Hi, we have an integrator who fits out press shops and needs a low battery-powered flatbed cart on rails, to carry dies from the press bays to the tool room. A crane sets the die down, and one person walks beside the cart with a handset. A die weighs up to 25 t, measures up to 4 m by 1.4 m, and stands on skids that spread it over at least 2 m². Its centre of gravity can be 400 mm off ours lengthwise. Each cart goes to a different hall, so their technician sets up the controls on site. He has to reach them with a die on the deck and without crawling underneath.

The rails are 950 mm apart between the heads' inner faces, the heads are 70 mm wide, and the track is level within 0.5%. The cart may be up to 1.9 m wide, which leaves room to walk beside it, and the parking bay is 5.5 m long. Keep the deck under 800 mm above the rail. A 100 m run should take six minutes at most, but never go above 25 m/min. It must stop within half a metre, and stop by itself if somebody is on the track. They want 48 V and a 3.5 kW motor, as on their other carts, and 2.3 hours at full power per charge, charging indoors. With a flat battery their tractor tows it, on a 40 mm pin. An 8 t crane puts the empty cart on the track.

We'd build about 60 a year. It has to sell for around 32,000 euros, so parts and our labour must stay under 20,000. We're a plate fabrication shop that also cuts its own gears. The lathe swings 300 mm and takes 1 m between centres, and there is no money for dies or moulds.

# The design

**What a die does to four wheels**

I allow 6.5 t for the cart, so 31.5 t rolls. With the die 400 mm off centre on a 3,400 mm wheelbase, the heavier axle takes 25 × (0.5 + 0.4/3.4) + 3.25 = 18.7 t. That is 92 kN on each wheel, and I size wheels, axles and bearing seats for it.

Pulling is the other case. I assume 1.5% rolling resistance, which is 4.6 kN, and the track's 0.5% adds 1.5 kN. So I need about 6.2 kN at the rail.

**Deep girders between the wheels**

I could lay beams over the wheels. With the deck at 800 mm, a 400 mm wheel with its flange leaves at most 355 mm for them under a 20 mm deck, and the battery would hang below in the open. Instead the girders drop between the wheels, down to 75 mm above the rail's top, and wall in battery, motor and cables. At each end they step up over a bearing seat.

A single web per side would carry the bending, but the deck overhangs it by about 200 mm, and a die near the edge twists it. A second web makes a box about 130 times as stiff in torsion. The outer webs are 20 mm plate, the inner ones 12 and the diaphragms 10. If the whole die pressed on mid-span, each girder would see 123 kN × 3.4 m / 4 = 104 kN m, or about 24 MPa.

The deck sets the plate thickness. Its hatches span 610 mm between ledges. At 25 t over 2 m² a 20 mm hatch sees 0.123 × 610² / 8 / 66.7 = 86 MPa; at 12 mm it would see nearly 240 and sag badly. I use the same 20 mm S355 for most of the frame, more than stress asks for, because one thickness is cheaper to buy and nest. Nearly all of it is laser-cut and welded, as 60 a year and no dies suggest.

**Wheelsets that drop out whole**

Wheels on stub axles would need eight bearings. I run one axle through both wheels, with a bearing outboard of each, so four spherical roller bearings of 90 × 160 × 40 do the job. They also forgive a frame that bends. The right one on each axle is located and the left one floats at least 3 mm each way.

Two sections count. At the journal's root, 65 mm inboard of the bearing's middle, 92 kN × 65 mm on 90 mm diameter gives 84 MPa. Above the rail, 110 mm inboard, the wheel's 110 mm seat with its key seat sees 86, or about 115 with a side thrust of 18 kN on the flange. Both reverse with each turn. Smooth, tempered 42CrMo4 endures about 400 MPa of that, but press fit, key seat and size can leave a third. This fatigue, with one wheel overloaded on a twisted track, must be worked out before release, and the seats thickened if it falls short. The axles are 1,278 mm long and don't fit our lathe, so they are milled and then ground between centres. A bolted end plate holds each bearing, which saves cutting a nut's thread.

The wheels have 400 mm treads and 25 mm flanges, with 14 mm of total side play in the gauge. They are too big for the lathe as well: sand-cast in 42CrMo4, milled, hardened on tread and flange, then ground.

Each bearing sits in a sand-cast steel box with two feet. The level foot takes the weight and the upright one sets the axle square. A welded frame this size won't be true, so the feet stand on pads that are milled in one setting after welding, with shims for the rest. Four M24 bolts release a wheelset; on the driven one the torque arm's bolt, the brake cable and the electric leads come off too.

**One motor, 95 to 1**

A 3.5 kW motor at 1,500 rpm gives 22.3 N m. For about 20 m/min on 400 mm wheels I need 95:1. A worm gear of that ratio would not let the cart be towed. Two equal spur stages would need a last wheel of about 545 mm, which would dig into the floor. Three stages, 17:79, 15:63 and 14:68, give 94.8:1, and the largest wheel is 278 mm over its teeth, just inside our lathe's swing.

At 85% efficiency the axle gets 1,795 N m, or 9.0 kN at the rail against the 6.2 needed. The controller allows twice that for starting. The lighter axle still carries 126 kN, so a peak of 18 kN asks for a friction of 0.14. One driven axle is therefore enough, and the price rules out a second motor and reducer.

The last gear wheel is its own hollow shaft on the axle. Its 32 × 18 × 140 key bears 79 MPa at the peak of 3,590 N m. The sand-cast iron case hangs on the axle and is held by a torque arm with a rubber bush, 583 mm away, at 6.2 kN. The gears are 16MnCr5, hobbed, case-hardened and ground.

A spring-applied 30 N m brake sits on the motor's tail. It gives 30 × 94.8 / 0.2 = 14.2 kN at the rail and stops 31.5 t from 0.33 m/s in about 0.12 m once it bites, or a little more with the rotor's inertia. For towing, a lever behind the right skirt lifts it by cable, and a switch then locks out the drive.

**Battery, and a control box that comes out**

Weight is no burden here, so I choose 24 lead-acid cells of 250 Ah over lithium on price. They stand in one steel tray that a crane lifts through the front hatch, with 7 mm to spare at each side. For charging indoors the bay is open below, and six ducts through the girders vent its top with 490 cm².

Controls under a hatch would be buried by the die. I put them in a sheet steel box at the front, on telescopic slides that draw out 650 mm. The box then stands clear of the tow jaw. A trailing harness would have to flex 650 mm, so two plugs on the box's back dock into sockets on the frame. Drawn out, the box is dead. The technician sets it up from the front and slides it home to try it.

The 35 mm² power leads and the control leads run separately along the girders, mostly in conduits, tied to welded tabs. Motor, brake, controller, safety controller, scanners, slides and connectors are bought.

**Building and servicing it**

The frame is welded with the deck on its face, the pads are milled, and it is painted. The reducer is built on the bench and slid onto its axle before the wheels are pressed on. Both wheelsets are bolted in while the frame is still upside down. Then the cart is turned over for control box, wiring and battery. Motor and brake come out under the rear hatch, with the deck empty.

**Against the brief**

- Payload 25 t, 400 mm off centre: girders and hatches hold, at 24 and 86 MPa against a yield point of 345; the axles' fatigue is open, and a proof load is to be tested.
- Die of 4 × 1.4 m: met. The deck is 4,500 mm long, with 1,610 mm between the rope guards. An eye bolt left in a hatch would stand 55 mm proud, and a die set down on it could tilt. So a flush M12 plug closes the thread in each hatch, and the eye bolt stays fixed to the lifting chain, where it can't be left behind in the deck.
- Width and bay: met, at 1,660 mm wide and 4,846 mm over the tow jaws, or about 5,330 with the box drawn out.
- Deck height: met, 695 mm above the rail, 700 at the rope guards.
- Speed: met at rated load, 19.9 m/min, so 100 m takes five minutes. Empty, the motor runs faster: the 25 m/min must be tested, and the controller capped to it.
- 48 V and 3.5 kW: met.
- 2.3 hours: missed. 80% of 250 Ah lasts 2.3 h at the armature's 86 A, but field and controls take up to 5.5 A more, which leaves 2.2 h at best, as lead-acid cells give less charge when emptied this fast. Before release the cells must grow to 91.5 A × 2.3 h / 0.8 = 263 Ah, counted at this fast rate and not at the usual five-hour one. Their room below the hatch, their tray, their weight and their price have to be worked out. The model doesn't have this change yet: it still shows the 250 Ah cells.
- Charging indoors: the bay is vented; the air above the cells is to be tested during a charge.
- Stopping in 0.5 m: met by the sum; the brake's delay is to be tested. When the button is let go, the controller's ramp comes first, and must be set well under 2 × 0.5 / 0.33 = 3 s.
- Stopping for people: a laser scanner at each end, to be tested on site.
- Towing: met, with a 42 mm hole. The limit of 25 m/min holds here too; the gears then turn the motor at 1,890 rpm, and it should not pass 2,500.
- 8 t crane: met at the 6.5 t allowed; to be weighed.
- Controls under load: met for reach, but nothing can be measured live while the box is drawn out. A set-up lead between its plugs and the sockets must be added; the model has none yet.
- Handset: met, by a pendant on a lead or a radio, chosen by key.
- Cost: not costed, so the 20,000 euros stay open until parts are quoted and hours counted. Lead-acid cells, one motor, one main plate thickness and sand castings serve it.

Some weak spots of this layout are still open. The bearing seats clear the rail's top by only 15 mm and the reducer by 33, so the rails should stand proud of the floor or the way be kept swept. The tow jaws reach further than the buffers, so the track's end stops must meet the buffers only. The scanner guards reach out 64 mm just below the 100 mm buffers and leave only 36 mm of stroke if a stop reaches down that far, so at their height it must stand back. Floor and end stops have to be agreed with the buyer; otherwise the feet of bearing seats and boxes must get shorter and the buffers longer than the jaws.

design.py (build123d, millimetres) builds the pieces and their assembly, and ends with product, the parts list, where each made piece names the folder of its shop programs. Its other words: bodies: what moves as one, the first standing still; joins: how the copies of a body hold; joints: a tree, each at 0 in the pose drawn; stops: copies that meet at the end of a range; couples: gears, screws, belts and cables; followers: pushed along until they touch; rolls: how it runs on the floor; springs: their two ends; cables: drawn only; order: each copy with the way it comes from, and how far; show: about six seconds of the product at work; along: threaded on before the wire is fixed; carries: the load of its use; yearly: how many are made in a year; spec: the ratings, loads, sizes and flows of such a product; drives: what moves each axis; tools: tool points with their payload; harnesses: wires and cables with their ends, holds and runs, cut to length; tolerances: datums, sizes and fits that matter, by piece. Part 1 of 5:

FILE: design.py
"""KPX-25T battery rail transfer cart. y runs along the deck, the control box is at -y, the rear axle is driven."""

from math import acos, atan2, cos, degrees, hypot, pi, radians, sin, tan

from build123d import *


# ---------------------------------------------------------------- standards
PITCH = {3: 0.5, 4: 0.7, 5: 0.8, 6: 1, 8: 1.25, 10: 1.5, 12: 1.75, 16: 2, 24: 3}  # ISO 261
CLEAR = {3: 3.4, 4: 4.5, 5: 5.5, 6: 6.6, 8: 9, 10: 11, 12: 13.5, 16: 17.5, 24: 26}  # ISO 273
FLATS = {4: 7, 8: 13, 10: 16, 12: 18, 16: 24, 24: 36}
HEX_HEAD = {12: 7.5, 16: 10, 24: 15}
CAP_HEAD = {3: (5.5, 2.5), 4: (7, 3), 5: (8.5, 4), 6: (10, 5), 8: (13, 6), 10: (16, 8)}  # head, key
NUT_H, NYLON_COLLAR = {4: 3.2, 8: 6.8, 24: 21.5}, {4: (6.6, 5), 8: (12, 9.2), 24: (33.8, 28.7)}  # ISO 4032, ISO 7040
LOCK_WASHER, JAW_WASHER = (12.2, 21.1, 2.5), (16.2, 27.4, 3.5)  # DIN 127 B 12 and 16
WASHER, SINK_D = (25, 44, 4), 22.4  # ISO 7089 M24; head of ISO 10642 M10
PAN_HEAD, STANDOFF_D, METER_PLAY = {3: (5.6, 2.4), 4: (8, 3.1), 5: (9.5, 3.7)}, 4.2, 0.5  # ISO 7045; clinch standoff M3
DRILL_POINT = 0.3  # of the diameter, at 118 degrees
TAP_RUNOUT = 3  # pitches drilled past a blind thread
CAST_STOCK = 3
CLAMP_HOLE = 8  # the castings are screwed to the machine's table through these

# ---------------------------------------------------------------- frame
RIB_T, PLATE, HEAVY = 12, 15, 20
EDGE_BREAK = 0.5  # ground off the cut edges that a hand meets
DECK_L, DECK_W, DECK_Z = 4500, 1650, 720
UNDER = DECK_Z - HEAVY
OVERHANG = 10
END_Y = DECK_L / 2 - OVERHANG
SPAN_Y = END_Y - HEAVY
SKIRT_X, SKIRT_Z = DECK_W / 2 - OVERHANG, 595
SKIRT_IN = SKIRT_X - PLATE
AXLE_Y, AXLE_Z = 1700, 225

WEB_X = 620
WEB_OUT, WEB_IN = WEB_X + HEAVY / 2, WEB_X - HEAVY / 2
WEB_TOP, WEB_FOOT = UNDER - HEAVY, 120
BAY_X, BOX_GIRDER_Y = 450, 1440  # inner webs, between the wheels
INNER_WEB_T, DIAPHRAGM_T = 12, 10
FLANGE_IN, FLANGE_OUT, TOP_FLANGE_OUT = 430, 660, 750
DIAPHRAGM_YS = (-1410, -855, -320, 215, 960, 1410)
DIAPHRAGM_W = WEB_IN - BAY_X - INNER_WEB_T
SNIPE = 15  # clears a fillet weld and vents the box

SEAT_W, SEAT_R, SEAT_Z, SEAT_Y, SEAT_FOOT = 96, 34, 340, 1565, 40
SEAT_OUT, SEAT_IN, SEAT_TOP, SEAT_BACK = WEB_X + SEAT_W / 2, WEB_X - SEAT_W / 2, SEAT_Z + PLATE, SEAT_Y - PLATE
SEAT_LINE = [(SEAT_Y - PLATE / 2, SEAT_FOOT), (SEAT_Y - PLATE / 2, SEAT_Z + PLATE / 2), (SPAN_Y, SEAT_Z + PLATE / 2)]
SEAT_BOLT = 150  # from the axle, along each foot
SEAT_PAD, PAD_PLATE = (240, 70, 6), 10  # milled level and square in one setting, once the frame is welded
UPRIGHT_PAD_L = 210  # ends short of the seat's bend, to leave room for the right-angle head that faces it
SHIM_T, SHIM_HOLE = 1, 24.5  # a pack of 0 to 2 sets the wheel's height and the axle's skew
PACKING = SEAT_PAD[2] + SHIM_T
GUSSET_X = FLANGE_OUT - WEB_X - RIB_T / 2
SEAT_BLOCK = (2 * (WEB_FOOT - HEAVY - AXLE_Z + SEAT_BOLT), 30, 2 * GUSSET_X - RIB_T - 1)  # takes the lower bolt, between the gussets
SCALLOP_W, SCALLOP_H = 84, 56
STIFFENER_Z = 215
RIB_YS, LIFT_Y = (1715, 1970), 1410
LIFT_HOLE, LIFT_AT, LIFT_KNEE = 50, (752, 530), 525

CROSS_YS, END_CROSS_Y, END_CROSS_Z = (-1410, -855, 215, 960), 1965, 518
CROSS_FLANGE_W, END_CROSS_FLANGE_W = 200, 160
STRINGER_X, STRINGER_T, STRINGER_R = 185, 10, 12  # pressed channel
STRINGER_LINE = [(80, -STRINGER_T / 2), (0, -STRINGER_T / 2), (0, -160), (80, -160)]
END_STRINGER_L = SPAN_Y - END_CROSS_Y - HEAVY / 2
STRINGER_L = CROSS_YS[1] - CROSS_YS[0] - HEAVY
MID_STRINGER_L = CROSS_YS[3] - CROSS_YS[2] - HEAVY

NOTCH_X, FRONT_NOTCH_Z, REAR_NOTCH = 325, 495, (245, 455)
END_FLANGE_W = 130
GUARD, GUARD_L, GUARD_Y = (25, 25, 5), 270, 1230  # angle that keeps the slings off the deck's edge

HATCH_W, HATCH_L, HATCH_R, HATCH_GAP = 700, 800, 30, 1.5
HATCH_YS = (-320, 1460)  # over the battery and over the drive
HATCH_SCREW = (325, 300)
LEDGE_X, LEDGE_L, LEDGE_R = 305, 740, 20  # tongues of the top flanges, on which the hatches lie
LEDGE_RIB_H = 160  # under the rear hatch, where the inner web has ended
DUCT, DUCT_R, DUCT_PLAY, DUCT_PROUD = (140, 70, 4), 8, 0.5, 5  # hollow section through the girders, behind the skirts
DUCT_YS, DUCT_Z = (-730, -540, -180), 630  # 490 cm2 at the top of the battery's bay, which is open below (EN 62485-3)

GROMMET_HOLE = 46
LANE_X = 380  # cable lanes along the inner webs
MOTOR_LANE, BATTERY_LANE, SIDE_LANE, REAR_LANE, FRONT_LANE = 330, 420, 510, 580, 428
SIDE_EXIT, CHARGE_EXIT, RELEASE_EXIT = (290, 635), (-20, 635), (1330, 635)  # y, z of the ways through the right girder
GIRDER_WAYS = (SIDE_EXIT, CHARGE_EXIT, RELEASE_EXIT)
TIE_TAB, TIE_TAB_L, TIE_HOLE, TIE_HOLE_AT = (80, 40, 6), 40, 12, 58
POWER_R, PAIR_R, CONDUIT_R, LOOM_R, LEAD_R, COAX_R = 14.5, 10.5, 10.5, 7.8, 3, 1.4  # half across what is tied to the tabs

# ---------------------------------------------------------------- fittings
JAW_Z, JAW_BACK, JAW_BOLT = 602, (330, 194), (138, 71)
JAW_L, JAW_ROOT, JAW_TIP, JAW_GAP = 168, 310, 192, 46
JAW_HOLE, JAW_HOLE_AT, JAW_RIB_X = 42, 110, 85
BUFFER_X, BUFFER_Z, BUFFER_D, BUFFER_L = 505, 528, 80, 100
BUFFER_DIMPLE, DIMPLE_PITCH = (9, 2), 20  # moulded in its face
NAMEPLATE, NAMEPLATE_AT, NAMEPLATE_PITCH = (155, 108, 1), (635, 607), (139, 92)
SCAN_X, SCAN_Z, SCAN_H = 540, 350, 100  # the guard's floor and clear height
HOOD_T, HOOD_W, HOOD_L, HOOD_SCREW_X, HOOD_SCREW_Z = 3, 110, 64, 44, 28
HOOD_NECK = (50, 46, 78)  # width, from, to
HOOD_LINE = [(HOOD_L, -HOOD_T / 2), (HOOD_T / 2, -HOOD_T / 2), (HOOD_T / 2, SCAN_H + HOOD_T / 2), (HOOD_L, SCAN_H + HOOD_T / 2)]
SCANNER_OUT, SCANNER_SCREW, SCAN_LEAD_Z, SCAN_LEAD_HOLE = 35, 20, 28, 20
SCANNER, SCAN_HEAD_R, SCAN_SOCKET_L = (64, 58, 44), 28, 9
BEACON_X, BEACON_Y, BEACON_STEM = 505, 2160, 28
STOP_Y, STOP_Z, STOP_HOLE = 2095, 648, 74
BEZEL, BEZEL_SCREW_R = (72, 94), 42  # bore, outside
STOP_EXIT = (-STOP_Y, 635)  # the stop button's lead through the web
WELL_T, WELL_W, WELL_H, WELL_DEPTH = 5, 100, 90, 27
WELL_LINE = [(-WELL_W / 2, WELL_DEPTH), (-WELL_W / 2, -WELL_T / 2), (WELL_W / 2, -WELL_T / 2), (WELL_W / 2, WELL_DEPTH)]
SHEET = 2
TROUGH_Y, TROUGH_L, TROUGH_R, TROUGH_SCREW = 230, 306, 4, (120, 305)
TROUGH_LINE = [(SHEET / 2, 330), (SHEET / 2, 122), (130, 230), (130, 330)]
TROUGH_NOTCH = (50, 60)
PENDANT, PENDANT_BOOT, PENDANT_Y, PENDANT_UP = (50, 70, 165), 25, 82, 80  # it lies on the trough's sloping floor
CHARGE_ANGLE, CHARGE_L, CHARGE_Y, CHARGE_Z = (60, 60, 6), 130, 235, 603
CHARGE_PLUG, CHARGE_X, CHARGE_SCREW = (60, 130, 25), 765, 25

# ---------------------------------------------------------------- wheelsets
GAUGE, SIDE_PLAY = 950, 14
TREAD_D, WHEEL_W, FLANGE_T, FLANGE_TIP = 400, 120, 25, 20
WHEEL_X = (GAUGE - SIDE_PLAY) / 2 - FLANGE_T
RIM_R, HUB_R, HUB_L, WHEEL_WEB, RECESS_DRAFT = 172, 85, 112, (40, 76), 5
WHEEL_CLAMP_R = 130
AXLE_D, WHEEL_SEAT_D, JOURNAL_D, AXLE_FILLET = 120, 110, 90, 3
DRIVE_AXLE_D = 130  # its bar, which forms the reducer's shoulder
CENTRE_HOLE, CENTRE_ANGLE = (6.3, 14, 13.2), 60  # DIN 332 A: drill, depth, mouth
WHEEL_PRESS, GEAR_PRESS, RING_PRESS, SMALL_RING_PRESS, SLIDE = 0.08, 0.04, 0.02, 0.012, 0.05  # s6, s6, m6, m5, f7
AXLE_BEARING, JOURNAL_PRESS = (JOURNAL_D, 160, 40), 0.05  # 22218 E/C3 on p6, as its inner ring turns under a heavy load
BEARING_FLOAT = 3  # each way, of the left bearings; two rings locate each right one
BEARING_X = WEB_X - AXLE_BEARING[2] / 2
SHOULDER_X = WHEEL_X + HUB_L
AXLE_END = BEARING_X + AXLE_BEARING[2] - 1
AXLE_KEY = (28, 16, 90, 10, 6.4)  # DIN 6885 A: width, height, length, depth in the shaft, depth in the hub
WHEEL_KEY_X = WHEEL_X + HUB_L / 2
END_DISC_D, END_DISC_T, END_BOLT_R, END_BOLT_DEPTH = 106, 10, 26, 24
HOUSING_W, HOUSING_BODY, HOUSING_R, HOUSING_LUG, HOUSING_REACH = 84, 76, 112, 30, 182
HOUSING_TOP, HOUSING_BACK = SEAT_Z - AXLE_Z - PACKING, AXLE_Y - SEAT_Y - PACKING
HOUSING_HOLE = 28  # ISO 273 coarse: each foot moves 2 each way on its M24, 1 for the other foot's shims and 1 for the drilling
HOUSING_CLAMPS = [(98, 92), (-110, 70), (-112, -80)]
HOUSING_CORNER, LUG_R, LUG_SEAT = SEAT_R + 2 * CAST_STOCK, 10, 126
COVER_T, SPIGOT_BORE, GASKET_T, NIPPLE_DEPTH = 16, 146, 0.5, 10
COVER_SCREW_R, COVER_SCREW_DEPTH, COVER_SINK = 95, 23, (18, 10)
SPIGOT_L = (HOUSING_W - AXLE_BEARING[2]) / 2 - BEARING_FLOAT
AXLE_SEAL = (WHEEL_SEAT_D, 130, 12)  # DIN 3760
COLLAR_D, COLLAR_W = 160, 25

# ---------------------------------------------------------------- reducer
REDUCER_X = -135
LOW, MID, HIGH = (4, 14, 68, 0.3), (2.5, 15, 63, 0.3), (1.5, 17, 79, 0)  # module, pinion, wheel, pinion's shift
BACKLASH = 0.04  # of the module, off each tooth
THIRD_U = LOW[0] * (LOW[1] + LOW[2]) / 2
SECOND_U = THIRD_U + MID[0] * (MID[1] + MID[2]) / 2
INPUT_U = SECOND_U + HIGH[0] * (HIGH[1] + HIGH[2]) / 2
RATIO = LOW[2] / LOW[1] * MID[2] / MID[1] * HIGH[2] / HIGH[1]
CASE_R, NOSE_R, CASE_WALL = 167, 128, 25
ROOM, CASE_H, BOSS_H = 62, 76, 98  # from the joint face
OUTPUT_BOSS_R, SPINE_W, PAD_R = 112, 112, 122
CASE_SCREWS = [(-153, 0), *[(u, s * v) for u, v in ((-108, 108), (0, 153), (140, 137), (225, 128), (INPUT_U, 113)) for s in (1, -1)], (INPUT_U + 113, 0)]
CASE_SCREW_SEAT, CASE_SINK, CASE_THREAD, PAD_THREAD = 64, 14, 19, 24
DOWEL, DOWEL_DEPTH, DOWELS = (8, 24), 14, [(70, 146), (70, -146)]
DOWEL_CHAMFER = 0.8
DIAMOND_PIN = (8.02, 28)  # its p6 shank is pressed in to the floor of the hole, and neither turns nor wanders
DIAMOND_D, DIAMOND_LAND, DIAMOND_ANGLE = 7.96, 1.6, 60  # the second pin bears only across the line of the two, and leaves their distance free by 0.09 each way
DOWEL_POSITION = 0.04  # their holes are reamed in one set-up with the bearings' seats
PLUGS = [(130, 95), (130, -95)]
# About 4.8 l of CLP 220, to the middle of the glass: every bearing's lowest rollers or balls and the input seal's lip stand in the oil.
SIGHT_GLASS, DRAIN_ANGLE, DRAIN_Z = (110, 15), 115, 45
SEAT_LAND, SEAT_RELIEF = 8, 2  # a seat's floor touches the outer ring only
OUTPUT_BEARING, THIRD_BEARING, SECOND_BEARING = (150, 190, 20), (40, 80, 18), (25, 52, 15)  # 61830, NJ 208, NJ 205
SOCKET_BEARING, PINION_BEARING = (45, 75, 16), (20, 47, 14)  # 6009, 6204
OUTPUT_SEAL, INPUT_SEAL, SEAL_Z = (150, 170, 12), (45, 62, 8), 83  # DIN 3760
OUTPUT_HUB_D, OUTPUT_END, OUTPUT_TEETH = 160, 100, (-57, 13)
THIRD_TEETH, THIRD_BODY_D, THIRD_SEAT_D, THIRD_SHOULDER = (-59, 15), 48, 44, 22
SECOND_TEETH, SECOND_BODY_D, SECOND_SEAT_D, SECOND_SHOULDER = (20, 59), 32, 28, -32
INPUT_TEETH, INPUT_NECK_D, INPUT_BODY_D, INPUT_BODY_Z, INPUT_END = (-ROOM, -30), 21, 52, 16, 93
MID_WHEEL_W, MID_NOSE_D, HIGH_WHEEL_W, HIGH_NOSE_D = 35, 60, 25, 40
OUTPUT_KEY, THIRD_KEY, SECOND_KEY = (32, 18, 140, 11, 7.4), (12, 8, 32, 5, 3.3), (8, 7, 22, 4, 3.3)  # DIN 6885 A
MOTOR_KEY, TAIL_KEY = (8, 7, 50, 4, 3.3), (8, 7, 22, 4, 3.3)
SOCKET_D, SOCKET_L, SOCKET_KEYWAY_L, SOCKET_RELIEF = 28.06, 62, 52, (37, 5)  # E8, with anti-fretting paste: more play than the motor's register has
ARM_L, ARM_R, ARM_EYE_R, ARM_BOLT_R = 250, 105, 48, 88
BUSH_D, BUSH_L, LUG_SLOT = 60, 40, 6
PIN_Y = AXLE_Y - INPUT_U - ARM_L

MOTOR_KW, MOTOR_RPM, EFFICIENCY = 3.5, 1500, 0.85
MOTOR_FLANGE_D, MOTOR_FLANGE_T, MOTOR_SPIGOT, MOTOR_PCD, MOTOR_SHAFT = 250, 14, (180, 4), 215, (28, 60)  # IEC FF215
SPIGOT_RECESS = (MOTOR_SPIGOT[0] + 0.03, MOTOR_SPIGOT[1] + 0.5)  # H7, finished in one holding with the input bearing's seat
WEEP_GROOVE = (10, 6)  # what passes the input seal drains here, not into the motor
MOTOR_D, MOTOR_L, MOTOR_STUD_H = 184, 285, 112  # motor and brake cover draw off under the rear hatch
MOTOR_STUDS = {"F1": 90, "F2": 135, "A1": 180, "A2": 225}  # field and armature
MOTOR_CORE, COMMUTATOR = (50, 190), (212, 255)
BRAKE_D, BRAKE_COIL, AIR_GAP, ARMATURE_T, DISC_T, BRAKE_PLATE_T = 140, 40, 0.3, 10, 10, 8
BRAKE_STUD_R, BRAKE_STUD_L, BRAKE_SCREW_R, TAIL_D = 61, 55, 81, 25
DISC_Z = BRAKE_COIL + AIR_GAP + ARMATURE_T
BRAKE_SPRING, SPRING_POCKET = (6, 10), (10.5, 22)  # bore, outside; diameter, depth
BRAKE_HUB_Z, BRAKE_HUB_L, TAIL_L = DISC_Z - 7, 26, 76
CIRCLIP, CIRCLIP_GROOVE = (23.9, 31, 1.2), 1.3  # DIN 471 25
YOKE_PIVOT, YOKE_PIN, YOKE_LEG = (12, 31), (8, 10), (75, 81)  # hand release: below the axis, from the motor; shoulder; across the legs
YOKE_BAR, YOKE_ARM_D, YOKE_LUG_D = (16, 80, 88), 12, 8  # the bar's width, from, to
YOKE_EYE = BAY_X - TIE_HOLE_AT - (REDUCER_X + BOSS_H + MOTOR_L)
YOKE_PLAY, YOKE_TURN = 1, 5.7  # its lugs stand off the armature, so that the linings can wear
YOKE_BOSS = YOKE_LEG[1] + 0.2 - YOKE_PIN[1]
LEVER_AT, LEVER_BASE, LEVER_SCREW, LEVER_TURN = (1060, 635), (110, 64, 4), (45, -20), 60  # on the right web, behind the skirt
LEVER, LEVER_HUB_R, LEVER_LIFT, LEVER_STOP = (160, 16, 8), 16, 28, 24  # it pulls 18 of cable, and the yoke needs 11.2
ADJUSTER_Z, ADJUSTER_THREAD, THIN_NUT = 400, (-30, 24), 5  # between its two nuts the sheath is set 19 each way
EYE_T, RETURN_SPRING, SPRING_END = 8, (6, 8, 50), (20, 50)  # the arm's flats; bore, outside, fitted; diameter, length
CORE_D, SHEATH_D = 2.5, 7  # of the push-pull cable between lever and yoke
CUP_T, CUP_BORE, CUP_L, CUP_R, CUP_LAP = 1.5, MOTOR_D + 0.4, 110, 10, 20  # brake cover
CUP_LEAD, CUP_LEAD_HOLE, CUP_ARM_HOLE = 14, 12, 26

# ---------------------------------------------------------------- battery
CELL, CELL_PITCH, CELL_GRID, POST_H = (93, 158, 370), (94, 159), (6, 4), 12
LINK_EYE, LINK_T, POST_HEAD_D = (30, 14), 3, 22  # insulated connector: its rubber eye, the copper in it, the bolt's sealing head
POST_Y = (CELL_PITCH[1] - CELL_PITCH[0]) / 2  # one link spans both ways
BATTERY_Y = HATCH_YS[0]
TRAY_T, TRAY_R, TRAY_H, TRAY_FOOT = 4, 5, 240, 55
TRAY_W, TRAY_L = CELL_PITCH[0] * CELL_GRID[0] + 12, CELL_PITCH[1] * CELL_GRID[1] + 2
TRAY_Z = WEB_FOOT + HEAVY
TRAY_LINE = [(s * (TRAY_W + TRAY_T) / 2, z) for s, z in ((-1, TRAY_H), (-1, TRAY_T / 2), (1, TRAY_T / 2), (1, TRAY_H))]
TRAY_SHOULDER, TRAY_EAR_ROOT, TRAY_EAR_R = TRAY_H + 70, 180, 35
TRAY_HOOK_Z, TRAY_HOOK_HOLE = 440, 32  # above the cells and their connectors
TRAY_END_LINE = [(TRAY_T / 2, TRAY_HOOK_Z + TRAY_EAR_R), (TRAY_T / 2, TRAY_T / 2), (TRAY_FOOT, TRAY_T / 2)]
TRAY_END_W, TRAY_BOLT = TRAY_W + 20, (200, 34)
BEARER_W, TRAY_PAD = 150, (600, 200, 6)
POST_Z = TRAY_Z + TRAY_T + CELL[2] + POST_H
FUSE_AT, FUSE_STUD, FUSE_SCREW = (150, CROSS_YS[1] + HEAVY / 2, 490), 31, 60

# ---------------------------------------------------------------- control box
BOX_W, BOX_L, BOX_H, BOX_Y, BOX_Z = 530, 400, 205, -2200, 250  # front edge, underside
BOX_BACK, BOX_END_T = BOX_Y + BOX_L, 2.5  # faceplate, back and rim are welded to the body all round
BOX_LINE = [(s * (BOX_W - SHEET) / 2, z) for s, z in ((-1, BOX_H), (-1, SHEET / 2), (1, SHEET / 2), (1, BOX_H))]
BOX_RIM, BOX_RIM_W = (BOX_W, BOX_L + 2 * BOX_END_T, 4), 16
FOAM_T, FOAM_SQUEEZED = 6, 4  # the lid's gasket
LID_LIP, LID_PLAY = 20, 2
LID_FLAT = [side + 2 * (LID_PLAY - SHEET) for side in BOX_RIM[:2]]  # between its bends
LID_Z = BOX_Z + BOX_H + BOX_RIM[2] + FOAM_SQUEEZED
LID_SCREW = ((BOX_W - BOX_RIM_W) / 2, 85)
PANEL_Y = BOX_Y - BOX_END_T
PANEL_ANGLE, PANEL_ANGLE_L, PANEL_ANGLE_Z = (25, 25, 3), 520, 315  # behind the handle
BUTTON_HOLE, BUTTON_D, METER_D = 22.5, 22, 52  # IEC 60947-5-1
ROW_Z, BARREL_L, UNIT_L, TERMINALS = 378, 16, 46, (18, 12, 12)
KEY_BLOCK, KEY_BLOCK_BACK, KEY_BLOCK_DROP = (40, 46, 24), 38, 17  # the selector's contacts
LEGEND, HANDLE_Z, HANDLE_PITCH, HANDLE_H, HANDLE_D, HANDLE_FOOT = (30, 50, 1), 302, 96, 32, 8, (15, 0, 4)
ISOLATOR, ISOLATOR_STUD, SPINDLE_L, KNOB_LIFT = (76, 50, 70), (22, 50), 42, 26
KNOB_THREAD = SPINDLE_L - BOX_END_T - KNOB_LIFT
METER_X, RESET_X, LAMP_X, KEY_X, KNOB_X, PANEL_STOP_X, ISOLATOR_X = -178, -104, -44, 16, 76, 136, 210
BUTTON_XS = (RESET_X, LAMP_X, KEY_X, KNOB_X, PANEL_STOP_X)
POST, POST_X, POST_YS = (45, 45, 5), 330, (-2185, -1815)  # cradle of angle: heel across and along
CRADLE_BAR, CRADLE_PAD, CRADLE_Z = (45, 8), (100, 50, 10), 240
POST_L, RAIL, RAIL_L = UNDER - CRADLE_PAD[2] - CRADLE_Z, (30, 5), POST_YS[1] - POST_YS[0] - 2 * POST[2]
DRAWER_SLIDE, SLIDE_Z, DRAW_OUT = (19, 750, 53), 320, 650  # telescopic slides over the idle axle bring the whole box out past the tow jaw
SLIDE_LEVER_Z = 292
SLIDE_BACK, RUNNER, SLIDE_STOP = 6, (28, 40, 5), 10  # the rail's back and end; the runner's neck, head, and the neck's length
SLIDE_BEARER = (60, 6)  # the two are welded on a spacer as wide as box and slides
RAIL_SCREW_YS, RUNNER_SCREW_YS = (100, 185, 270), (40, 200, 360)  # from the front

CHASSIS, CHASSIS_Y = (490, 280, 8), -1985  # the equipment plate and all on it
CHASSIS_Z = BOX_Z + SHEET + CHASSIS[2]
CHASSIS_STUDS, CHASSIS_STUD_L = [(k * 235, CHASSIS_Y + s * 130) for k in (-1, 0, 1) for s in (1, -1)], 16
CONTROLLER_AT, CONTROLLER, CONTROLLER_PITCH = (60, -1990), (140, 180, 55), (120, 164)
CONTROLLER_STUDS = {"M1": (-45, 45), "M2": (-5, 45), "B-": (45, 45), "B+": (45, -10)}
FIELD_TABS = (-10, 0)
CONTACTOR_AT, CONTACTOR, CONTACTOR_STUD = (205, -1985), (50, 80, 65), 22
CONVERTER_AT, CONVERTER = (-195, -2045), (70, 60, 32)
RADIO_AT, RADIO, RADIO_SMA = (-85, -2045), (100, 60, 40), (5, 10)
AERIAL_AT, AERIAL = (-BEACON_X, -BEACON_Y, SEAT_Z), (60, 15)  # in the open under the front left corner, the frame its ground plane
SAFETY_AT, SAFETY, SAFETY_ROWS = (-130, -1861), (22.5, 100, 114), (-18, 30)  # the safety controller lies along x; its inputs and outputs
FUSE_BLOCK_AT, FUSE_BLOCK = (155, -2060), (20, 40, 24)
LOGIC_PLUG, LOGIC_SOCKET = (-35, -45), (31, 10, 9.5)  # Mini-Fit 2x7
TIE_MOUNT, TRUNK_XS, TRUNK_Y = (22, 16, 9), (-195, -80, 30, 110), -2110
EAR, EAR_T, STUD_BOSS = 7, 3, 8
BOARD, BOARD_AT, BOARD_PITCH, BOARD_LIFT = (200, 110, 1.6), (-130, -1935), (95, 100), 16
BOARD_Z = CHASSIS_Z - CHASSIS[2] + BOARD_LIFT

# No cable follows the drawer: two plugs on its back dock into two hooded sockets on the frame (heavy-duty size 24 B)
DOCK_XS, DOCK_Y, DOCK_Z = (150, -20), BOX_BACK + BOX_END_T, 400  # power, signals
DOCK_BODY, DOCK_FLANGE, DOCK_SCREW, DOCK_FACE = (120, 43, 6), (164, 56, 6), (74, 18), 28  # the halves meet so far behind the box
DOCK_INSERT, DOCK_NOSE, DOCK_TAIL, DOCK_PLAY = (96, 30, 2), 12, 5, 0.2
GUIDE_PIN, GUIDE_PIN_X, POWER_PITCH, SIGNAL_PITCH = (6, 22), 54, 22, 4.5
HOOD_ROOM, HOOD_END, HOOD_WALL = (26, 80), 90, 4  # from the mating face
GLANDS = {"rear": (20, 1, -17), "side": (20, 1, 13), "front": (20, 1, 43), "motor": (32, 0, -27), "battery": (32, 0, 27), "aerial": (12, 1, -43)}  # size, hood, x
GLAND_BORE = {12: 3.2, 20: 14, 32: 26}
CONDUIT_D, CONDUIT_SOCKET = {20: 22, 32: 31}, (25, 45)  # the larger glands take the conduits' ends: across, and from and to
DOCK_BAR, DOCK_BAR_T, DOCK_WINDOW, DOCK_SPACER_T = (96, 35), 4, (128, 51, 8), 10  # a channel, welded on a gauge that stands in the slides
DOCK_BAR_LINE = [(s * (DOCK_BAR[0] - DOCK_BAR_T) / 2, y) for s, y in ((-1, DOCK_BAR[1]), (-1, -DOCK_BAR_T / 2), (1, -DOCK_BAR_T / 2), (1, DOCK_BAR[1]))]
DOCK_SPACER_L = DOCK_Y + DOCK_FACE - DOCK_BAR_T - POST_YS[1]
DOCK_TIE = (-190, 20, 8)  # the hole in its upper flange for the aerial lead's tie: x, from the web, diameter

BASE = (Align.CENTER, Align.CENTER, Align.MIN)
TOP = (Align.CENTER, Align.CENTER, Align.MAX)
FROM_CORNER = (Align.MIN, Align.MIN, Align.CENTER)


# ================================================================ shared features
def near(shapes, points):
    """The vertices of a sketch that lie at the given points."""
    return [v for v in shapes if any(hypot(v.X - x, v.Y - y) < 0.01 for x, y in points)]


def both_sides(half):
    """An outline that is symmetric about its second axis."""
    return [*half, *[(-x, y) for x, y in reversed(half)]]


def corners(x, y):
    return [(x, y), (-x, y), (-x, -y), (x, -y)]


def ring_of(radius, count, start=0):
    return [(radius * cos(radians(start + k * 360 / count)), radius * sin(radians(start + k * 360 / count))) for k in range(count)]


COVER_SCREWS, MOTOR_BOLTS, BRAKE_STUDS = ring_of(COVER_SCREW_R, 6, 30), ring_of(MOTOR_PCD / 2, 4, 45), ring_of(BRAKE_STUD_R, 3, 30)
ARM_BOLTS, BRAKE_SPRINGS, BEZEL_SCREWS = ring_of(ARM_BOLT_R, 6, 30), ring_of(BRAKE_STUD_R - 4, 6), ring_of(BEZEL_SCREW_R, 4)


def facing(at, normal):
    """A place whose z points out of a face."""
    return Plane(origin=at, z_dir=normal).location


def drilled(d, depth):
    """A blind hole with the drill's point, at the current locations."""
    Cylinder(d / 2, depth, align=TOP, mode=Mode.SUBTRACT)
    with Locations((0, 0, -depth)):
        Cone(0, d / 2, DRILL_POINT * d, align=TOP, mode=Mode.SUBTRACT)


def tap_drill(d):
    return round(d - PITCH[d], 1)


def tapped(d, depth):
    """A blind tapped hole, at the current locations."""
    Cylinder(d / 2, depth, align=TOP, mode=Mode.SUBTRACT)
    drilled(tap_drill(d), depth + TAP_RUNOUT * PITCH[d])


def disc(d, z0, z1, mode=Mode.ADD):
    with Locations((0, 0, z0)):
        Cylinder(d / 2, z1 - z0, align=BASE, mode=mode)


def hexagon(flats, z0, z1, mode=Mode.ADD):
    with BuildSketch(Plane.XY.offset(z0)) as outline:
        RegularPolygon(flats / 2, 6, major_radius=False)
    extrude(outline.sketch, z1 - z0, mode=mode)


def break_edges(plate):
    """Chamfers the cut edges round the top and the bottom face."""
    faces = plate.faces().filter_by(Plane.XY).sort_by(Axis.Z)
    chamfer(faces[0].edges() + faces[-1].edges(), EDGE_BREAK)


def chamfered(points):
    """Points (r, z) of a turned section; a third number breaks that corner."""
    out = []
    for before, corner, after in zip([points[-1], *points], points, [*points[1:], points[0]]):
        for other in (before, after) if len(corner) > 2 else ():
            share = corner[2] / hypot(other[0] - corner[0], other[1] - corner[1])
            out.append((corner[0] + share * (other[0] - corner[0]), corner[1] + share * (other[1] - corner[1])))
        if len(corner) == 2:
            out.append(corner)
    return out


def section(points, rounds=()):
    """Half the section of a round piece, to revolve about z. rounds: (radius, corners)."""
    with BuildSketch(Plane.XZ) as half:
        Polygon(*chamfered(points), align=None)
        for radius, where in rounds:
            fillet(near(half.vertices(), where), radius)
    return half.sketch


def strip(line, thickness, radius):
    """The section of a bent strip, from its middle line and inside radius."""
    with BuildSketch() as bent:
        with BuildLine():
            FilletPolyline(*line, radius=radius + thickness / 2)
        trace(line_width=thickness)
    return bent.sketch


def angle_section(w, h, wall):
    with BuildSketch() as angle:
        Polygon((0, 0), (w, 0), (w, wall), (wall, wall), (wall, h), (0, h), align=None)
    return angle.sketch


def pear(big, small, length):
    """Two circles and their tangents."""
    a = acos((big - small) / length)
    with BuildSketch() as outline:
        with BuildLine():
            heel = ThreePointArc((big * cos(a), big * sin(a)), (-big, 0), (big * cos(a), -big * sin(a)))
            nose = ThreePointArc((length + small * cos(a), -small * sin(a)), (length + small, 0), (length + small * cos(a), small * sin(a)))
            Line(heel @ 1, nose @ 0)
            Line(nose @ 1, heel @ 0)
        make_face()
    return outline.sketch


def key_seat(key, d, z):
    """Mills the seat of a parallel key into the +x side of a shaft."""
    with BuildSketch(Plane.YZ.offset(d / 2 - key[3])) as seat:
        with Locations((0, z)):
            SlotOverall(key[2], key[0], rotation=90)
    extrude(seat.sketch, key[1], mode=Mode.SUBTRACT)


def keyway(key, d, z0, z1):
    """Broaches the keyway into the +x side of a hub."""
    with Locations((0, 0, z0)):
        Box(d / 2 + key[4], key[0], z1 - z0, align=(Align.MIN, Align.CENTER, Align.MIN), mode=Mode.SUBTRACT)


def pinion(stage):
    return stage[0], stage[1], stage[3]


def wheel_of(stage):
    return stage[0], stage[2], -stage[3]


def tip_radius(module, teeth, shift):
    return module * (teeth / 2 + 1 + shift)


def cut_teeth(module, teeth, shift, z0, z1):
    """Hobs 20 degree involute teeth into a blank; a tooth stands on +x."""
    pressure = radians(20)
    base, tip = module * teeth / 2 * cos(pressure), tip_radius(module, teeth, shift)
    root = tip - 2.25 * module
    half_tooth = (pi / 2 + 2 * shift * tan(pressure) - BACKLASH) / teeth + tan(pressure) - pressure

    def flank(r, side):
        roll = acos(min(base / r, 1))
        angle = pi / teeth - half_tooth + tan(roll) - roll
        return r * cos(angle), side * r * sin(angle)

    foot = max(base, root)
    radii = [foot + (tip + 0.3 * module - foot) * (k / 4) ** 1.5 for k in range(5)]
    with BuildSketch() as gap:
        with BuildLine():
            for side in (1, -1):
                Spline(*[flank(r, side) for r in radii])
                if foot > root:
                    Line(flank(root, side), flank(foot, side))
            Line(flank(radii[-1], -1), flank(radii[-1], 1))
            ThreePointArc(flank(root, 1), (root, 0), flank(root, -1))
        make_face()
    with BuildSketch(Plane.XY.offset(z0)) as gaps:
        with PolarLocations(0, teeth, start_angle=180 / teeth):
            add(gap.sketch)
    extrude(gaps.sketch, z1 - z0, dir=(0, 0, 1), mode=Mode.SUBTRACT)


# ================================================================ frame; plates lie about their middle plane
def make_deck():
    with BuildPart() as deck:
        with BuildSketch():
            RectangleRounded(DECK_W, DECK_L, 5)
            with Locations(*[(0, y) for y in HATCH_YS]):
                RectangleRounded(HATCH_W, HATCH_L, HATCH_R, mode=Mode.SUBTRACT)
        extrude(amount=HEAVY / 2, both=True)
        break_edges(deck)
    return deck.part


def make_hatch():
    with BuildPart() as hatch:
        with BuildSketch():
            RectangleRounded(HATCH_W - 2 * HATCH_GAP, HATCH_L - 2 * HATCH_GAP, HATCH_R - HATCH_GAP)
        extrude(amount=HEAVY / 2, both=True)
        break_edges(hatch)
        Hole(12 / 2)  # M12 for the eye bolt
        with Locations(*[(x, y, HEAVY / 2) for x, y in corners(*HATCH_SCREW)]):
            CounterSinkHole(CLEAR[10] / 2, SINK_D / 2, counter_sink_angle=90)
    return hatch.part


def make_top_flange():
    """The hatches' ledges are cut in one with it, so that no seam carries their moment."""
    with BuildPart() as flange:
        with BuildSketch() as plan:
            with Locations((FLANGE_IN, 0)):
                Rectangle(TOP_FLANGE_OUT - FLANGE_IN, 2 * SPAN_Y, align=(Align.MIN, Align.CENTER))
            with Locations(*[(LEDGE_X, y) for y in HATCH_YS]):
                Rectangle(FLANGE_IN - LEDGE_X, LEDGE_L, align=(Align.MIN, Align.CENTER))
            fillet([v for v in plan.vertices() if abs(v.Y) < SPAN_Y - 1], LEDGE_R)
        extrude(amount=HEAVY / 2, both=True)
        with Locations(*[(HATCH_SCREW[0], y + s * HATCH_SCREW[1]) for y in HATCH_YS for s in (1, -1)]):
            Hole(10 / 2)
    return flange.part


def make_ledge_rib():
    with BuildPart() as rib:
        with BuildSketch() as outline:
            Polygon((WEB_IN, WEB_TOP - LEDGE_RIB_H), (WEB_IN, WEB_TOP), (LEDGE_X + RIB_T, WEB_TOP), (LEDGE_X + RIB_T, WEB_TOP - HEAVY), align=None)
            chamfer(near(outline.vertices(), [(WEB_IN, WEB_TOP)]), SNIPE)
        extrude(amount=RIB_T / 2, both=True)
    return rib.part


def make_bottom_flange():
    """Full width under the box girder, with a tongue past each wheel."""
    with BuildPart() as flange:
        with BuildSketch() as plan:
            Polygon(*both_sides([(BOX_GIRDER_Y, FLANGE_IN), (BOX_GIRDER_Y, SEAT_IN), (SEAT_BACK, SEAT_IN), (SEAT_BACK, FLANGE_OUT)]), align=None)
            fillet(near(plan.vertices(), both_sides([(BOX_GIRDER_Y, SEAT_IN)])), 15)
        extrude(amount=HEAVY / 2, both=True)
        break_edges(flange)
    return flange.part


def duct_holes(way=1):
    """Cuts the holes of the vent ducts, which lie on the deck's side of them; way is the sign of y along the plate's x."""
    with BuildSketch() as holes:
        with Locations(*[(way * y, DUCT_Z - DUCT_PLAY) for y in DUCT_YS]):
            RectangleRounded(DUCT[0] + 2 * DUCT_PLAY, DUCT[1] + 2 * DUCT_PLAY, DUCT_R)
    extrude(holes.sketch, HEAVY, both=True, mode=Mode.SUBTRACT)


def make_vent_duct():
    with BuildPart() as duct:
        with BuildSketch():
            RectangleRounded(*DUCT[:2], DUCT_R)
            offset(amount=-DUCT[2], mode=Mode.SUBTRACT)
        extrude(amount=(WEB_OUT - BAY_X) / 2 + DUCT_PROUD, both=True)
    return duct.part


def outer_web(way):
    with BuildPart() as web:
        with BuildSketch() as side:
            Polygon(*both_sides([(SEAT_BACK, WEB_FOOT), (SEAT_BACK, SEAT_TOP), (SPAN_Y, SEAT_TOP), (SPAN_Y, WEB_TOP)]), align=None)
            fillet(near(side.vertices(), both_sides([(SEAT_BACK, SEAT_TOP)])), SEAT_R + PLATE - 2)
            with Locations(*both_sides([(AXLE_Y + SEAT_BOLT, SEAT_TOP)])):  # room for the bearing box's nut
                RectangleRounded(SCALLOP_W, 2 * SCALLOP_H, 15, mode=Mode.SUBTRACT)
            with Locations(STOP_EXIT):
                Circle(GROMMET_HOLE / 2, mode=Mode.SUBTRACT)
        extrude(amount=HEAVY / 2, both=True)
        duct_holes(way)
    return web.part


def make_left_web():
    return outer_web(-1)


def make_right_web():
    """With the ways for the pendant's, the charger's and the brake release's cables, and the screws of trough and lever."""
    with BuildPart() as web:
        add(outer_web(1))
        with Locations(*GIRDER_WAYS):
            Hole(GROMMET_HOLE / 2)
        for at, screw in (((TROUGH_Y, 0), TROUGH_SCREW), (LEVER_AT, LEVER_SCREW)):
            with Locations((*at, HEAVY / 2)), Locations(*both_sides([screw])):
                tapped(6, 12)
    return web.part


def make_inner_web():
    with BuildPart() as web:
        with BuildSketch():
            Polygon(*both_sides([(BOX_GIRDER_Y, WEB_FOOT), (BOX_GIRDER_Y, WEB_TOP)]), align=None)
            with Locations(*GIRDER_WAYS):
                Circle(GROMMET_HOLE / 2, mode=Mode.SUBTRACT)
        extrude(amount=INNER_WEB_T / 2, both=True)
        duct_holes()
    return web.part


def make_diaphragm():
    with BuildPart() as diaphragm:
        with BuildSketch() as outline:
            Rectangle(DIAPHRAGM_W, WEB_TOP - WEB_FOOT)
            chamfer(outline.vertices(), SNIPE)
        extrude(amount=DIAPHRAGM_T / 2, both=True)
    return diaphragm.part


def make_cross_web():
    with BuildPart() as web:
        with BuildSketch() as outline:
            Polygon(*both_sides([(BAY_X, WEB_FOOT), (BAY_X, WEB_TOP)]), align=None)
            chamfer(outline.vertices(), SNIPE)
            with Locations((LANE_X, MOTOR_LANE), (LANE_X, BATTERY_LANE), (LANE_X, SIDE_LANE), (-LANE_X, REAR_LANE)):
                Circle(GROMMET_HOLE / 2, mode=Mode.SUBTRACT)
        extrude(amount=HEAVY / 2, both=True)
        with Locations(*[(FUSE_AT[0] + s * FUSE_SCREW, FUSE_AT[2]) for s in (1, -1)]):  # M6 for the main fuse
            Hole(6 / 2)
    return web.part


def make_cross_flange():
    with BuildPart() as flange:
        Box(2 * FLANGE_IN, CROSS_FLANGE_W, HEAVY)
        break_edges(flange)
    return flange.part


def make_end_cross_web():  # shallow, to pass over the control box
    with BuildPart() as web:
        with BuildSketch():
            Polygon(*both_sides([(WEB_IN, END_CROSS_Z), (WEB_IN, WEB_TOP - SNIPE), (WEB_IN - SNIPE, WEB_TOP)]), align=None)
            with Locations((-LANE_X, REAR_LANE)):
                Circle(GROMMET_HOLE / 2, mode=Mode.SUBTRACT)
        extrude(amount=HEAVY / 2, both=True)
    return web.part


def make_end_cross_flange():
    with BuildPart() as flange:
        Box(2 * WEB_IN, END_CROSS_FLANGE_W, HEAVY)
    return flange.part


def make_stringer(length=STRINGER_L):
    with BuildPart() as stringer:
        extrude(strip(STRINGER_LINE, STRINGER_T, STRINGER_R), length / 2, both=True)
        with BuildSketch(Plane.YZ):  # coped round the cross members' top flanges
            with Locations((0, length / 2), (0, -length / 2)):
                RectangleRounded(4 * HEAVY, CROSS_FLANGE_W, STRINGER_T)
        extrude(amount=STRINGER_LINE[0][0], both=True, mode=Mode.SUBTRACT)
    return stringer.part


def make_end_stringer():
    return make_stringer(END_STRINGER_L)


def make_middle_stringer():
    return make_stringer(MID_STRINGER_L)


def make_bearing_seat():
    with BuildPart() as seat:
        extrude(strip(SEAT_LINE, PLATE, SEAT_R), SEAT_W / 2, both=True)
        break_edges(seat)
        with Locations(facing((AXLE_Y + SEAT_BOLT, SEAT_TOP, 0), (0, 1, 0)), facing((SEAT_Y, AXLE_Z - SEAT_BOLT, 0), (1, 0, 0))):
            Hole(CLEAR[24] / 2, PLATE)
    return seat.part


def foot_outline(length=SEAT_PAD[0], hole=CLEAR[24]):
    """What lies under a foot of the bearing box, about its bolt."""
    with BuildSketch() as outline:
        with Locations((HOUSING_REACH - SEAT_BOLT, 0)):
            Rectangle(length, SEAT_PAD[1], align=(Align.MAX, Align.CENTER))
        Circle(hole / 2, mode=Mode.SUBTRACT)
    return outline.sketch


def make_seat_pad(length=SEAT_PAD[0]):  # its milled face is on top
    with BuildPart() as pad:
        extrude(foot_outline(length), SEAT_PAD[2])
    return pad.part


def make_upright_pad():
    return make_seat_pad(UPRIGHT_PAD_L)


def make_seat_shim():
    with BuildPart() as shim:
        extrude(foot_outline(hole=SHIM_HOLE), SHIM_T / 2, both=True)
    return shim.part


def make_seat_block():
    with BuildPart() as block:
        Box(*SEAT_BLOCK)
        with Locations(facing((0, 0, 0), (0, 1, 0))):
            Hole(24 / 2)
    return block.part


def make_seat_stiffener():
    with BuildPart() as stiffener:
        Box(SEAT_OUT - WEB_OUT, SEAT_BACK - LIFT_Y - HEAVY / 2, RIB_T)
    return stiffener.part


def make_seat_gusset():
    under = WEB_FOOT - HEAVY
    with BuildPart() as gusset:
        with BuildSketch():
            Polygon((SEAT_BACK, under), (LIFT_Y, under), (LIFT_Y, under - 8), (SEAT_BACK - 70, SEAT_FOOT + 10), (SEAT_BACK, SEAT_FOOT + 10), align=None)
        extrude(amount=RIB_T / 2, both=True)
    return gusset.part


def make_rib():
    with BuildPart() as rib:
        with BuildSketch() as outline:
            Polygon((WEB_OUT, SEAT_TOP), (SEAT_OUT, SEAT_TOP), (SKIRT_X, SKIRT_Z), (SKIRT_IN, SKIRT_Z), (SKIRT_IN, WEB_TOP), (WEB_OUT, WEB_TOP), align=None)
            chamfer(near(outline.vertices(), [(WEB_OUT, WEB_TOP)]), SNIPE)
        extrude(amount=RIB_T / 2, both=True)
        break_edges(rib)
    return rib.part


def make_lifting_rib():
    with BuildPart() as rib:
        with BuildSketch() as outline:
            Polygon((WEB_OUT, WEB_FOOT), (FLANGE_OUT - 5, WEB_FOOT), (SKIRT_X, LIFT_KNEE), (SKIRT_X, SKIRT_Z), (SKIRT_IN, SKIRT_Z), (SKIRT_IN, WEB_TOP),
                    (WEB_OUT, WEB_TOP), align=None)
            fillet(near(outline.vertices(), [(SKIRT_X, LIFT_KNEE)]), 60)
            chamfer(near(outline.vertices(), [(WEB_OUT, WEB_TOP)]), SNIPE)
            with Locations(LIFT_AT):
                Circle(LIFT_HOLE / 2, mode=Mode.SUBTRACT)
        extrude(amount=HEAVY / 2, both=True)
        break_edges(rib)
    return rib.part


def make_skirt():
    with BuildPart() as skirt:
        with BuildSketch():
            Polygon(*both_sides([(SPAN_Y, SKIRT_Z), (SPAN_Y, UNDER)]), align=None)
            with Locations((-STOP_Y, STOP_Z)):
                Circle(STOP_HOLE / 2, mode=Mode.SUBTRACT)
        extrude(amount=PLATE / 2, both=True)
        break_edges(skirt)
        with Locations((-STOP_Y, STOP_Z, PLATE / 2)), Locations(*BEZEL_SCREWS):
            tapped(3, 8)
    return skirt.part


def make_stop_bezel():
    with BuildPart() as bezel:
        with BuildSketch():
            Circle(BEZEL[1] / 2)
            Circle(BEZEL[0] / 2, mode=Mode.SUBTRACT)
            with Locations(*BEZEL_SCREWS):
                Circle(CLEAR[3] / 2, mode=Mode.SUBTRACT)
        extrude(amount=SHEET / 2, both=True)
    return bezel.part


def make_stop_well():
    with BuildPart() as well:
        extrude(strip(WELL_LINE, WELL_T, WELL_T), WELL_H / 2, both=True)
        with Locations(facing((0, 0, 0), (0, 1, 0))):
            Hole(BUTTON_HOLE / 2)
    return well.part


def end_plate(notch_top):
    """An end plate seen from outside, with the holes for tow jaw, buffers and scanner."""
    with BuildPart() as plate:
        with BuildSketch() as outline:
            Polygon(*both_sides([notch_top, (NOTCH_X, SEAT_Z), (SEAT_OUT, SEAT_Z), (SKIRT_X, SKIRT_Z), (SKIRT_X, UNDER)]), align=None)
            fillet(near(outline.vertices(), both_sides([notch_top])), 20)
            with Locations((SCAN_X, SCAN_Z + SCAN_LEAD_Z)):
                Circle(SCAN_LEAD_HOLE / 2, mode=Mode.SUBTRACT)
        extrude(amount=HEAVY / 2, both=True)
        break_edges(plate)
        with Locations(*[(x, JAW_Z + z) for x, z in corners(*JAW_BOLT)], *both_sides([(BUFFER_X, BUFFER_Z)])):
            Hole(16 / 2)
        with Locations(*[(SCAN_X + s * HOOD_SCREW_X, SCAN_Z + HOOD_SCREW_Z, HEAVY / 2) for s in (1, -1)]):
            tapped(6, 12)
    return plate.part


def make_front_plate():
    with BuildPart() as plate:
        add(end_plate((NOTCH_X, FRONT_NOTCH_Z)))
        with Locations((*NAMEPLATE_AT, HEAVY / 2)), GridLocations(*NAMEPLATE_PITCH, 2, 2):
            tapped(4, 9)
    return plate.part


def make_rear_plate():
    return end_plate(REAR_NOTCH)

def make_end_flange():
    """Under the end plate, between notch and seat; the hole takes a beacon or drains."""
    with BuildPart() as flange:
        with BuildSketch():
            Polygon((NOTCH_X, SPAN_Y), (NOTCH_X, SPAN_Y - HEAVY), (NOTCH_X + 100, SPAN_Y - END_FLANGE_W), (SEAT_IN, SPAN_Y - END_FLANGE_W), (SEAT_IN, SPAN_Y),
                    align=None)
            with Locations((BEACON_X, BEACON_Y)):
                Circle(20.5 / 2, mode=Mode.SUBTRACT)
        extrude(amount=PLATE / 2, both=True)
    return flange.part


def make_rope_guard():
    with BuildPart() as guard:
        extrude(angle_section(*GUARD), GUARD_L / 2, both=True)
    return guard.part


def make_cradle_pad():
    with BuildPart() as pad:
        Box(*CRADLE_PAD)
    return pad.part


def make_cradle_post():
    with BuildPart() as post:
        extrude(angle_section(*POST), POST_L / 2, both=True)
    return post.part


def make_cradle_bar():
    with BuildPart() as bar:
        Box(*CRADLE_BAR, 2 * POST_X)
    return bar.part


def make_cradle_rail():
    with BuildPart() as rail:
        Box(*RAIL, RAIL_L)
    return rail.part


def make_slide_bearer():
    with BuildPart() as bearer:
        Box(*SLIDE_BEARER, RAIL_L)
        with Locations(*[facing((0, 0, BOX_Y + y - sum(POST_YS) / 2), (0, 1, 0)) for y in RAIL_SCREW_YS]):
            Hole(CLEAR[5] / 2)
    return bearer.part


def make_tie_tab():  # a cable tie passes through its hole and round its tip
    with BuildPart() as tab:
        extrude(angle_section(*TIE_TAB), TIE_TAB_L / 2, both=True)
        with Locations(facing((TIE_HOLE_AT, 0, 0), (0, -1, 0))):
            Hole(TIE_HOLE / 2)
    return tab.part


def make_dock_bar():
    """z runs across the cart; the hoods' flanges lie on y = 0."""
    with BuildPart() as bar:
        extrude(strip(DOCK_BAR_LINE, DOCK_BAR_T, DOCK_BAR_T), POST_X, both=True)
        with BuildSketch(Plane.ZX):
            with Locations(*[(x, 0) for x in DOCK_XS]):
                RectangleRounded(*DOCK_WINDOW)
                with Locations(*corners(*DOCK_SCREW)):
                    Circle(CLEAR[4] / 2)
        extrude(amount=-DOCK_BAR_T, mode=Mode.SUBTRACT)
        with Locations(facing((-DOCK_BAR[0] / 2, DOCK_TIE[1], DOCK_TIE[0]), (-1, 0, 0))):
            Hole(DOCK_TIE[2] / 2, DOCK_BAR_T)
    return bar.part


def make_dock_spacer():
    with BuildPart() as spacer:
        Box(DOCK_SPACER_L, DOCK_BAR[0] - 4 * DOCK_BAR_T, DOCK_SPACER_T)
    return spacer.part


def make_charge_bracket():
    with BuildPart() as bracket:
        extrude(angle_section(*CHARGE_ANGLE), CHARGE_L / 2, both=True)
        with Locations(*[facing((SKIRT_IN - CHARGE_X, 0, s * CHARGE_SCREW), (0, -1, 0)) for s in (1, -1)]):
            Hole(6 / 2)
    return bracket.part


def make_battery_bearer():
    with BuildPart() as bearer:
        Box(2 * BAY_X, BEARER_W, HEAVY)
        break_edges(bearer)
        with Locations(*both_sides([TRAY_BOLT])):
            Hole(12 / 2)
    return bearer.part


def make_torque_lug():
    reach = PIN_Y - CROSS_YS[3] - HEAVY / 2
    with BuildPart() as lug:
        with BuildSketch() as outline:
            Polygon((-reach, -80), (45, -40), (45, 40), (-reach, 80), align=None)
            fillet(outline.vertices().group_by(Axis.X)[-1], 30)
            SlotCenterToCenter(LUG_SLOT, CLEAR[24], mode=Mode.SUBTRACT)  # takes up the welded frame's scatter
        extrude(amount=PLATE / 2, both=True)
    return lug.part


# ================================================================ fittings
def make_jaw_back():
    with BuildPart() as back:
        with BuildSketch():
            RectangleRounded(*JAW_BACK, 8)
            with Locations(*corners(*JAW_BOLT)):
                Circle(CLEAR[16] / 2, mode=Mode.SUBTRACT)
        extrude(amount=PLATE / 2, both=True)
        break_edges(back)
    return back.part


def make_jaw_plate():
    with BuildPart() as plate:
        with BuildSketch() as outline:
            Polygon(*both_sides([(JAW_ROOT / 2, 0), (JAW_ROOT / 2, 40), (JAW_TIP / 2, JAW_L)]), align=None)
            fillet(outline.vertices().group_by(Axis.Y)[-1], 8)
            with Locations((0, JAW_HOLE_AT)):
                Circle(JAW_HOLE / 2, mode=Mode.SUBTRACT)
        extrude(amount=HEAVY / 2, both=True)
        break_edges(plate)
    return plate.part


def make_jaw_rib():
    high = (JAW_BACK[1] - JAW_GAP) / 2 - HEAVY
    with BuildPart() as rib:
        with BuildSketch():
            Polygon((0, 0), (JAW_L, 0), (JAW_L, 12), (0, high), align=None)
        extrude(amount=RIB_T / 2, both=True)
    return rib.part


def make_nameplate():
    with BuildPart() as plate:
        with BuildSketch():
            RectangleRounded(*NAMEPLATE[:2], 3)
            with GridLocations(*NAMEPLATE_PITCH, 2, 2):
                Circle(CLEAR[4] / 2, mode=Mode.SUBTRACT)
        extrude(amount=NAMEPLATE[2] / 2, both=True)
    return plate.part


def make_scanner_guard():
    with BuildPart() as guard:
        extrude(strip(HOOD_LINE, HOOD_T, HOOD_T), HOOD_W / 2, both=True)
        with Locations(*[facing((0, HOOD_SCREW_Z, s * HOOD_SCREW_X), (1, 0, 0)) for s in (1, -1)]):
            Hole(CLEAR[6] / 2)
        with Locations(*[(0, sum(HOOD_NECK[1:]) / 2, s * HOOD_W / 2) for s in (1, -1)]):
            Box(3 * HOOD_T, HOOD_NECK[2] - HOOD_NECK[1], HOOD_W - HOOD_NECK[0], mode=Mode.SUBTRACT)
        with Locations(facing((0, SCAN_LEAD_Z, 0), (1, 0, 0))):
            Hole(SCAN_LEAD_HOLE / 2)
        with Locations(*[facing((SCANNER_OUT, 0, s * SCANNER_SCREW), (0, 1, 0)) for s in (1, -1)]):
            Hole(CLEAR[4] / 2, HOOD_T)
    return guard.part


def make_pendant_trough():
    with BuildPart() as trough:
        extrude(strip(TROUGH_LINE, SHEET, TROUGH_R), TROUGH_L / 2, both=True)
        with Locations(*[facing((SHEET, TROUGH_SCREW[1], s * TROUGH_SCREW[0]), (1, 0, 0)) for s in (1, -1)]):
            Hole(CLEAR[6] / 2, SHEET)
    return trough.part


def make_trough_end():
    (back, top), (front, _) = TROUGH_LINE[0], TROUGH_LINE[-1]
    with BuildPart() as plate:
        with BuildSketch() as outline:
            Polygon(*TROUGH_LINE, align=None)
            offset(amount=SHEET / 2, kind=Kind.INTERSECTION)
            fillet([v for v in outline.vertices() if v.Y < top], TROUGH_R + SHEET)
            with Locations(((back + front) / 2, top)):
                SlotOverall(2 * TROUGH_NOTCH[1], TROUGH_NOTCH[0], rotation=90, mode=Mode.SUBTRACT)
        extrude(amount=SHEET / 2, both=True)
    return plate.part


# ================================================================ wheelsets; round pieces lie along z, which points outboard
WHEEL_BACK = [(HUB_R, 0), (HUB_R + RECESS_DRAFT, WHEEL_WEB[0]), (RIM_R - RECESS_DRAFT, WHEEL_WEB[0]), (RIM_R, 0)]
WHEEL_FRONT = [(RIM_R, WHEEL_W), (RIM_R - RECESS_DRAFT, WHEEL_WEB[1]), (HUB_R + RECESS_DRAFT, WHEEL_WEB[1]), (HUB_R, HUB_L)]
WHEEL_FLANGE = [(AXLE_Z, 0), (AXLE_Z, FLANGE_TIP), (TREAD_D / 2, FLANGE_T)]
WEB_FILLET, FLANGE_FILLET = 12, 6


def wheel_section():
    outline = [(WHEEL_SEAT_D / 2, 0, AXLE_FILLET), *WHEEL_BACK, *WHEEL_FLANGE, (TREAD_D / 2, WHEEL_W, 2), *WHEEL_FRONT, (WHEEL_SEAT_D / 2, HUB_L, 1)]
    return section(outline, [(WEB_FILLET, WHEEL_BACK[1:3] + WHEEL_FRONT[1:3]), (FLANGE_FILLET, WHEEL_FLANGE)])


def make_wheel():
    with BuildPart() as wheel:
        revolve(wheel_section(), Axis.Z)
        keyway(AXLE_KEY, WHEEL_SEAT_D, 0, HUB_L)
        with Locations(*ring_of(WHEEL_CLAMP_R, 4, 45)):
            Hole(CLAMP_HOLE / 2)
    return wheel.part


SEAT_RADIUS, JOURNAL_RADIUS = (WHEEL_SEAT_D + WHEEL_PRESS) / 2, (JOURNAL_D + JOURNAL_PRESS) / 2
GEAR_SEAT_RADIUS, GEAR_SHOULDER_X = (AXLE_D - SLIDE) / 2, REDUCER_X + OUTPUT_END
CENTRE_CONE = CENTRE_HOLE[2] / 2 / tan(radians(CENTRE_ANGLE / 2))


def axle_with(body, roots=()):  # too long for the lathe: its seats are milled and ground instead of turned
    """body: the section between the wheels' shoulders, and its inside corners."""
    half = [(SEAT_RADIUS, WHEEL_X), (SEAT_RADIUS, SHOULDER_X, 1), (JOURNAL_RADIUS, SHOULDER_X), (JOURNAL_RADIUS, AXLE_END, 1), (0, AXLE_END)]
    other = [(r, -z, *rest) for r, z, *rest in reversed(half)]
    roots = [*roots, *[(r, s * z) for r, z in (half[0], half[2]) for s in (1, -1)]]
    with BuildPart() as axle:
        revolve(section(other + body + half, [(AXLE_FILLET, roots)]), Axis.Z)
        for side in (1, -1):
            key_seat(AXLE_KEY, WHEEL_SEAT_D, side * WHEEL_KEY_X)
            with Locations(*[facing((x, y, side * AXLE_END), (0, 0, side)) for x, y in ring_of(END_BOLT_R, 3)]):
                tapped(12, END_BOLT_DEPTH)
            with Locations(facing((0, 0, side * AXLE_END), (0, 0, side))):  # it is ground between centres
                drilled(*CENTRE_HOLE[:2])
                Cone(0, CENTRE_HOLE[2] / 2, CENTRE_CONE, align=TOP, mode=Mode.SUBTRACT)
    return axle.part


def make_idle_axle():
    return axle_with([(AXLE_D / 2, -WHEEL_X), (AXLE_D / 2, WHEEL_X)])


def make_drive_axle():
    root = (GEAR_SEAT_RADIUS, GEAR_SHOULDER_X)
    with BuildPart() as axle:
        add(axle_with([(GEAR_SEAT_RADIUS, -WHEEL_X, 1), root, (DRIVE_AXLE_D / 2, GEAR_SHOULDER_X), (DRIVE_AXLE_D / 2, WHEEL_X)], [root]))
        key_seat(OUTPUT_KEY, AXLE_D, REDUCER_X)
    return axle.part
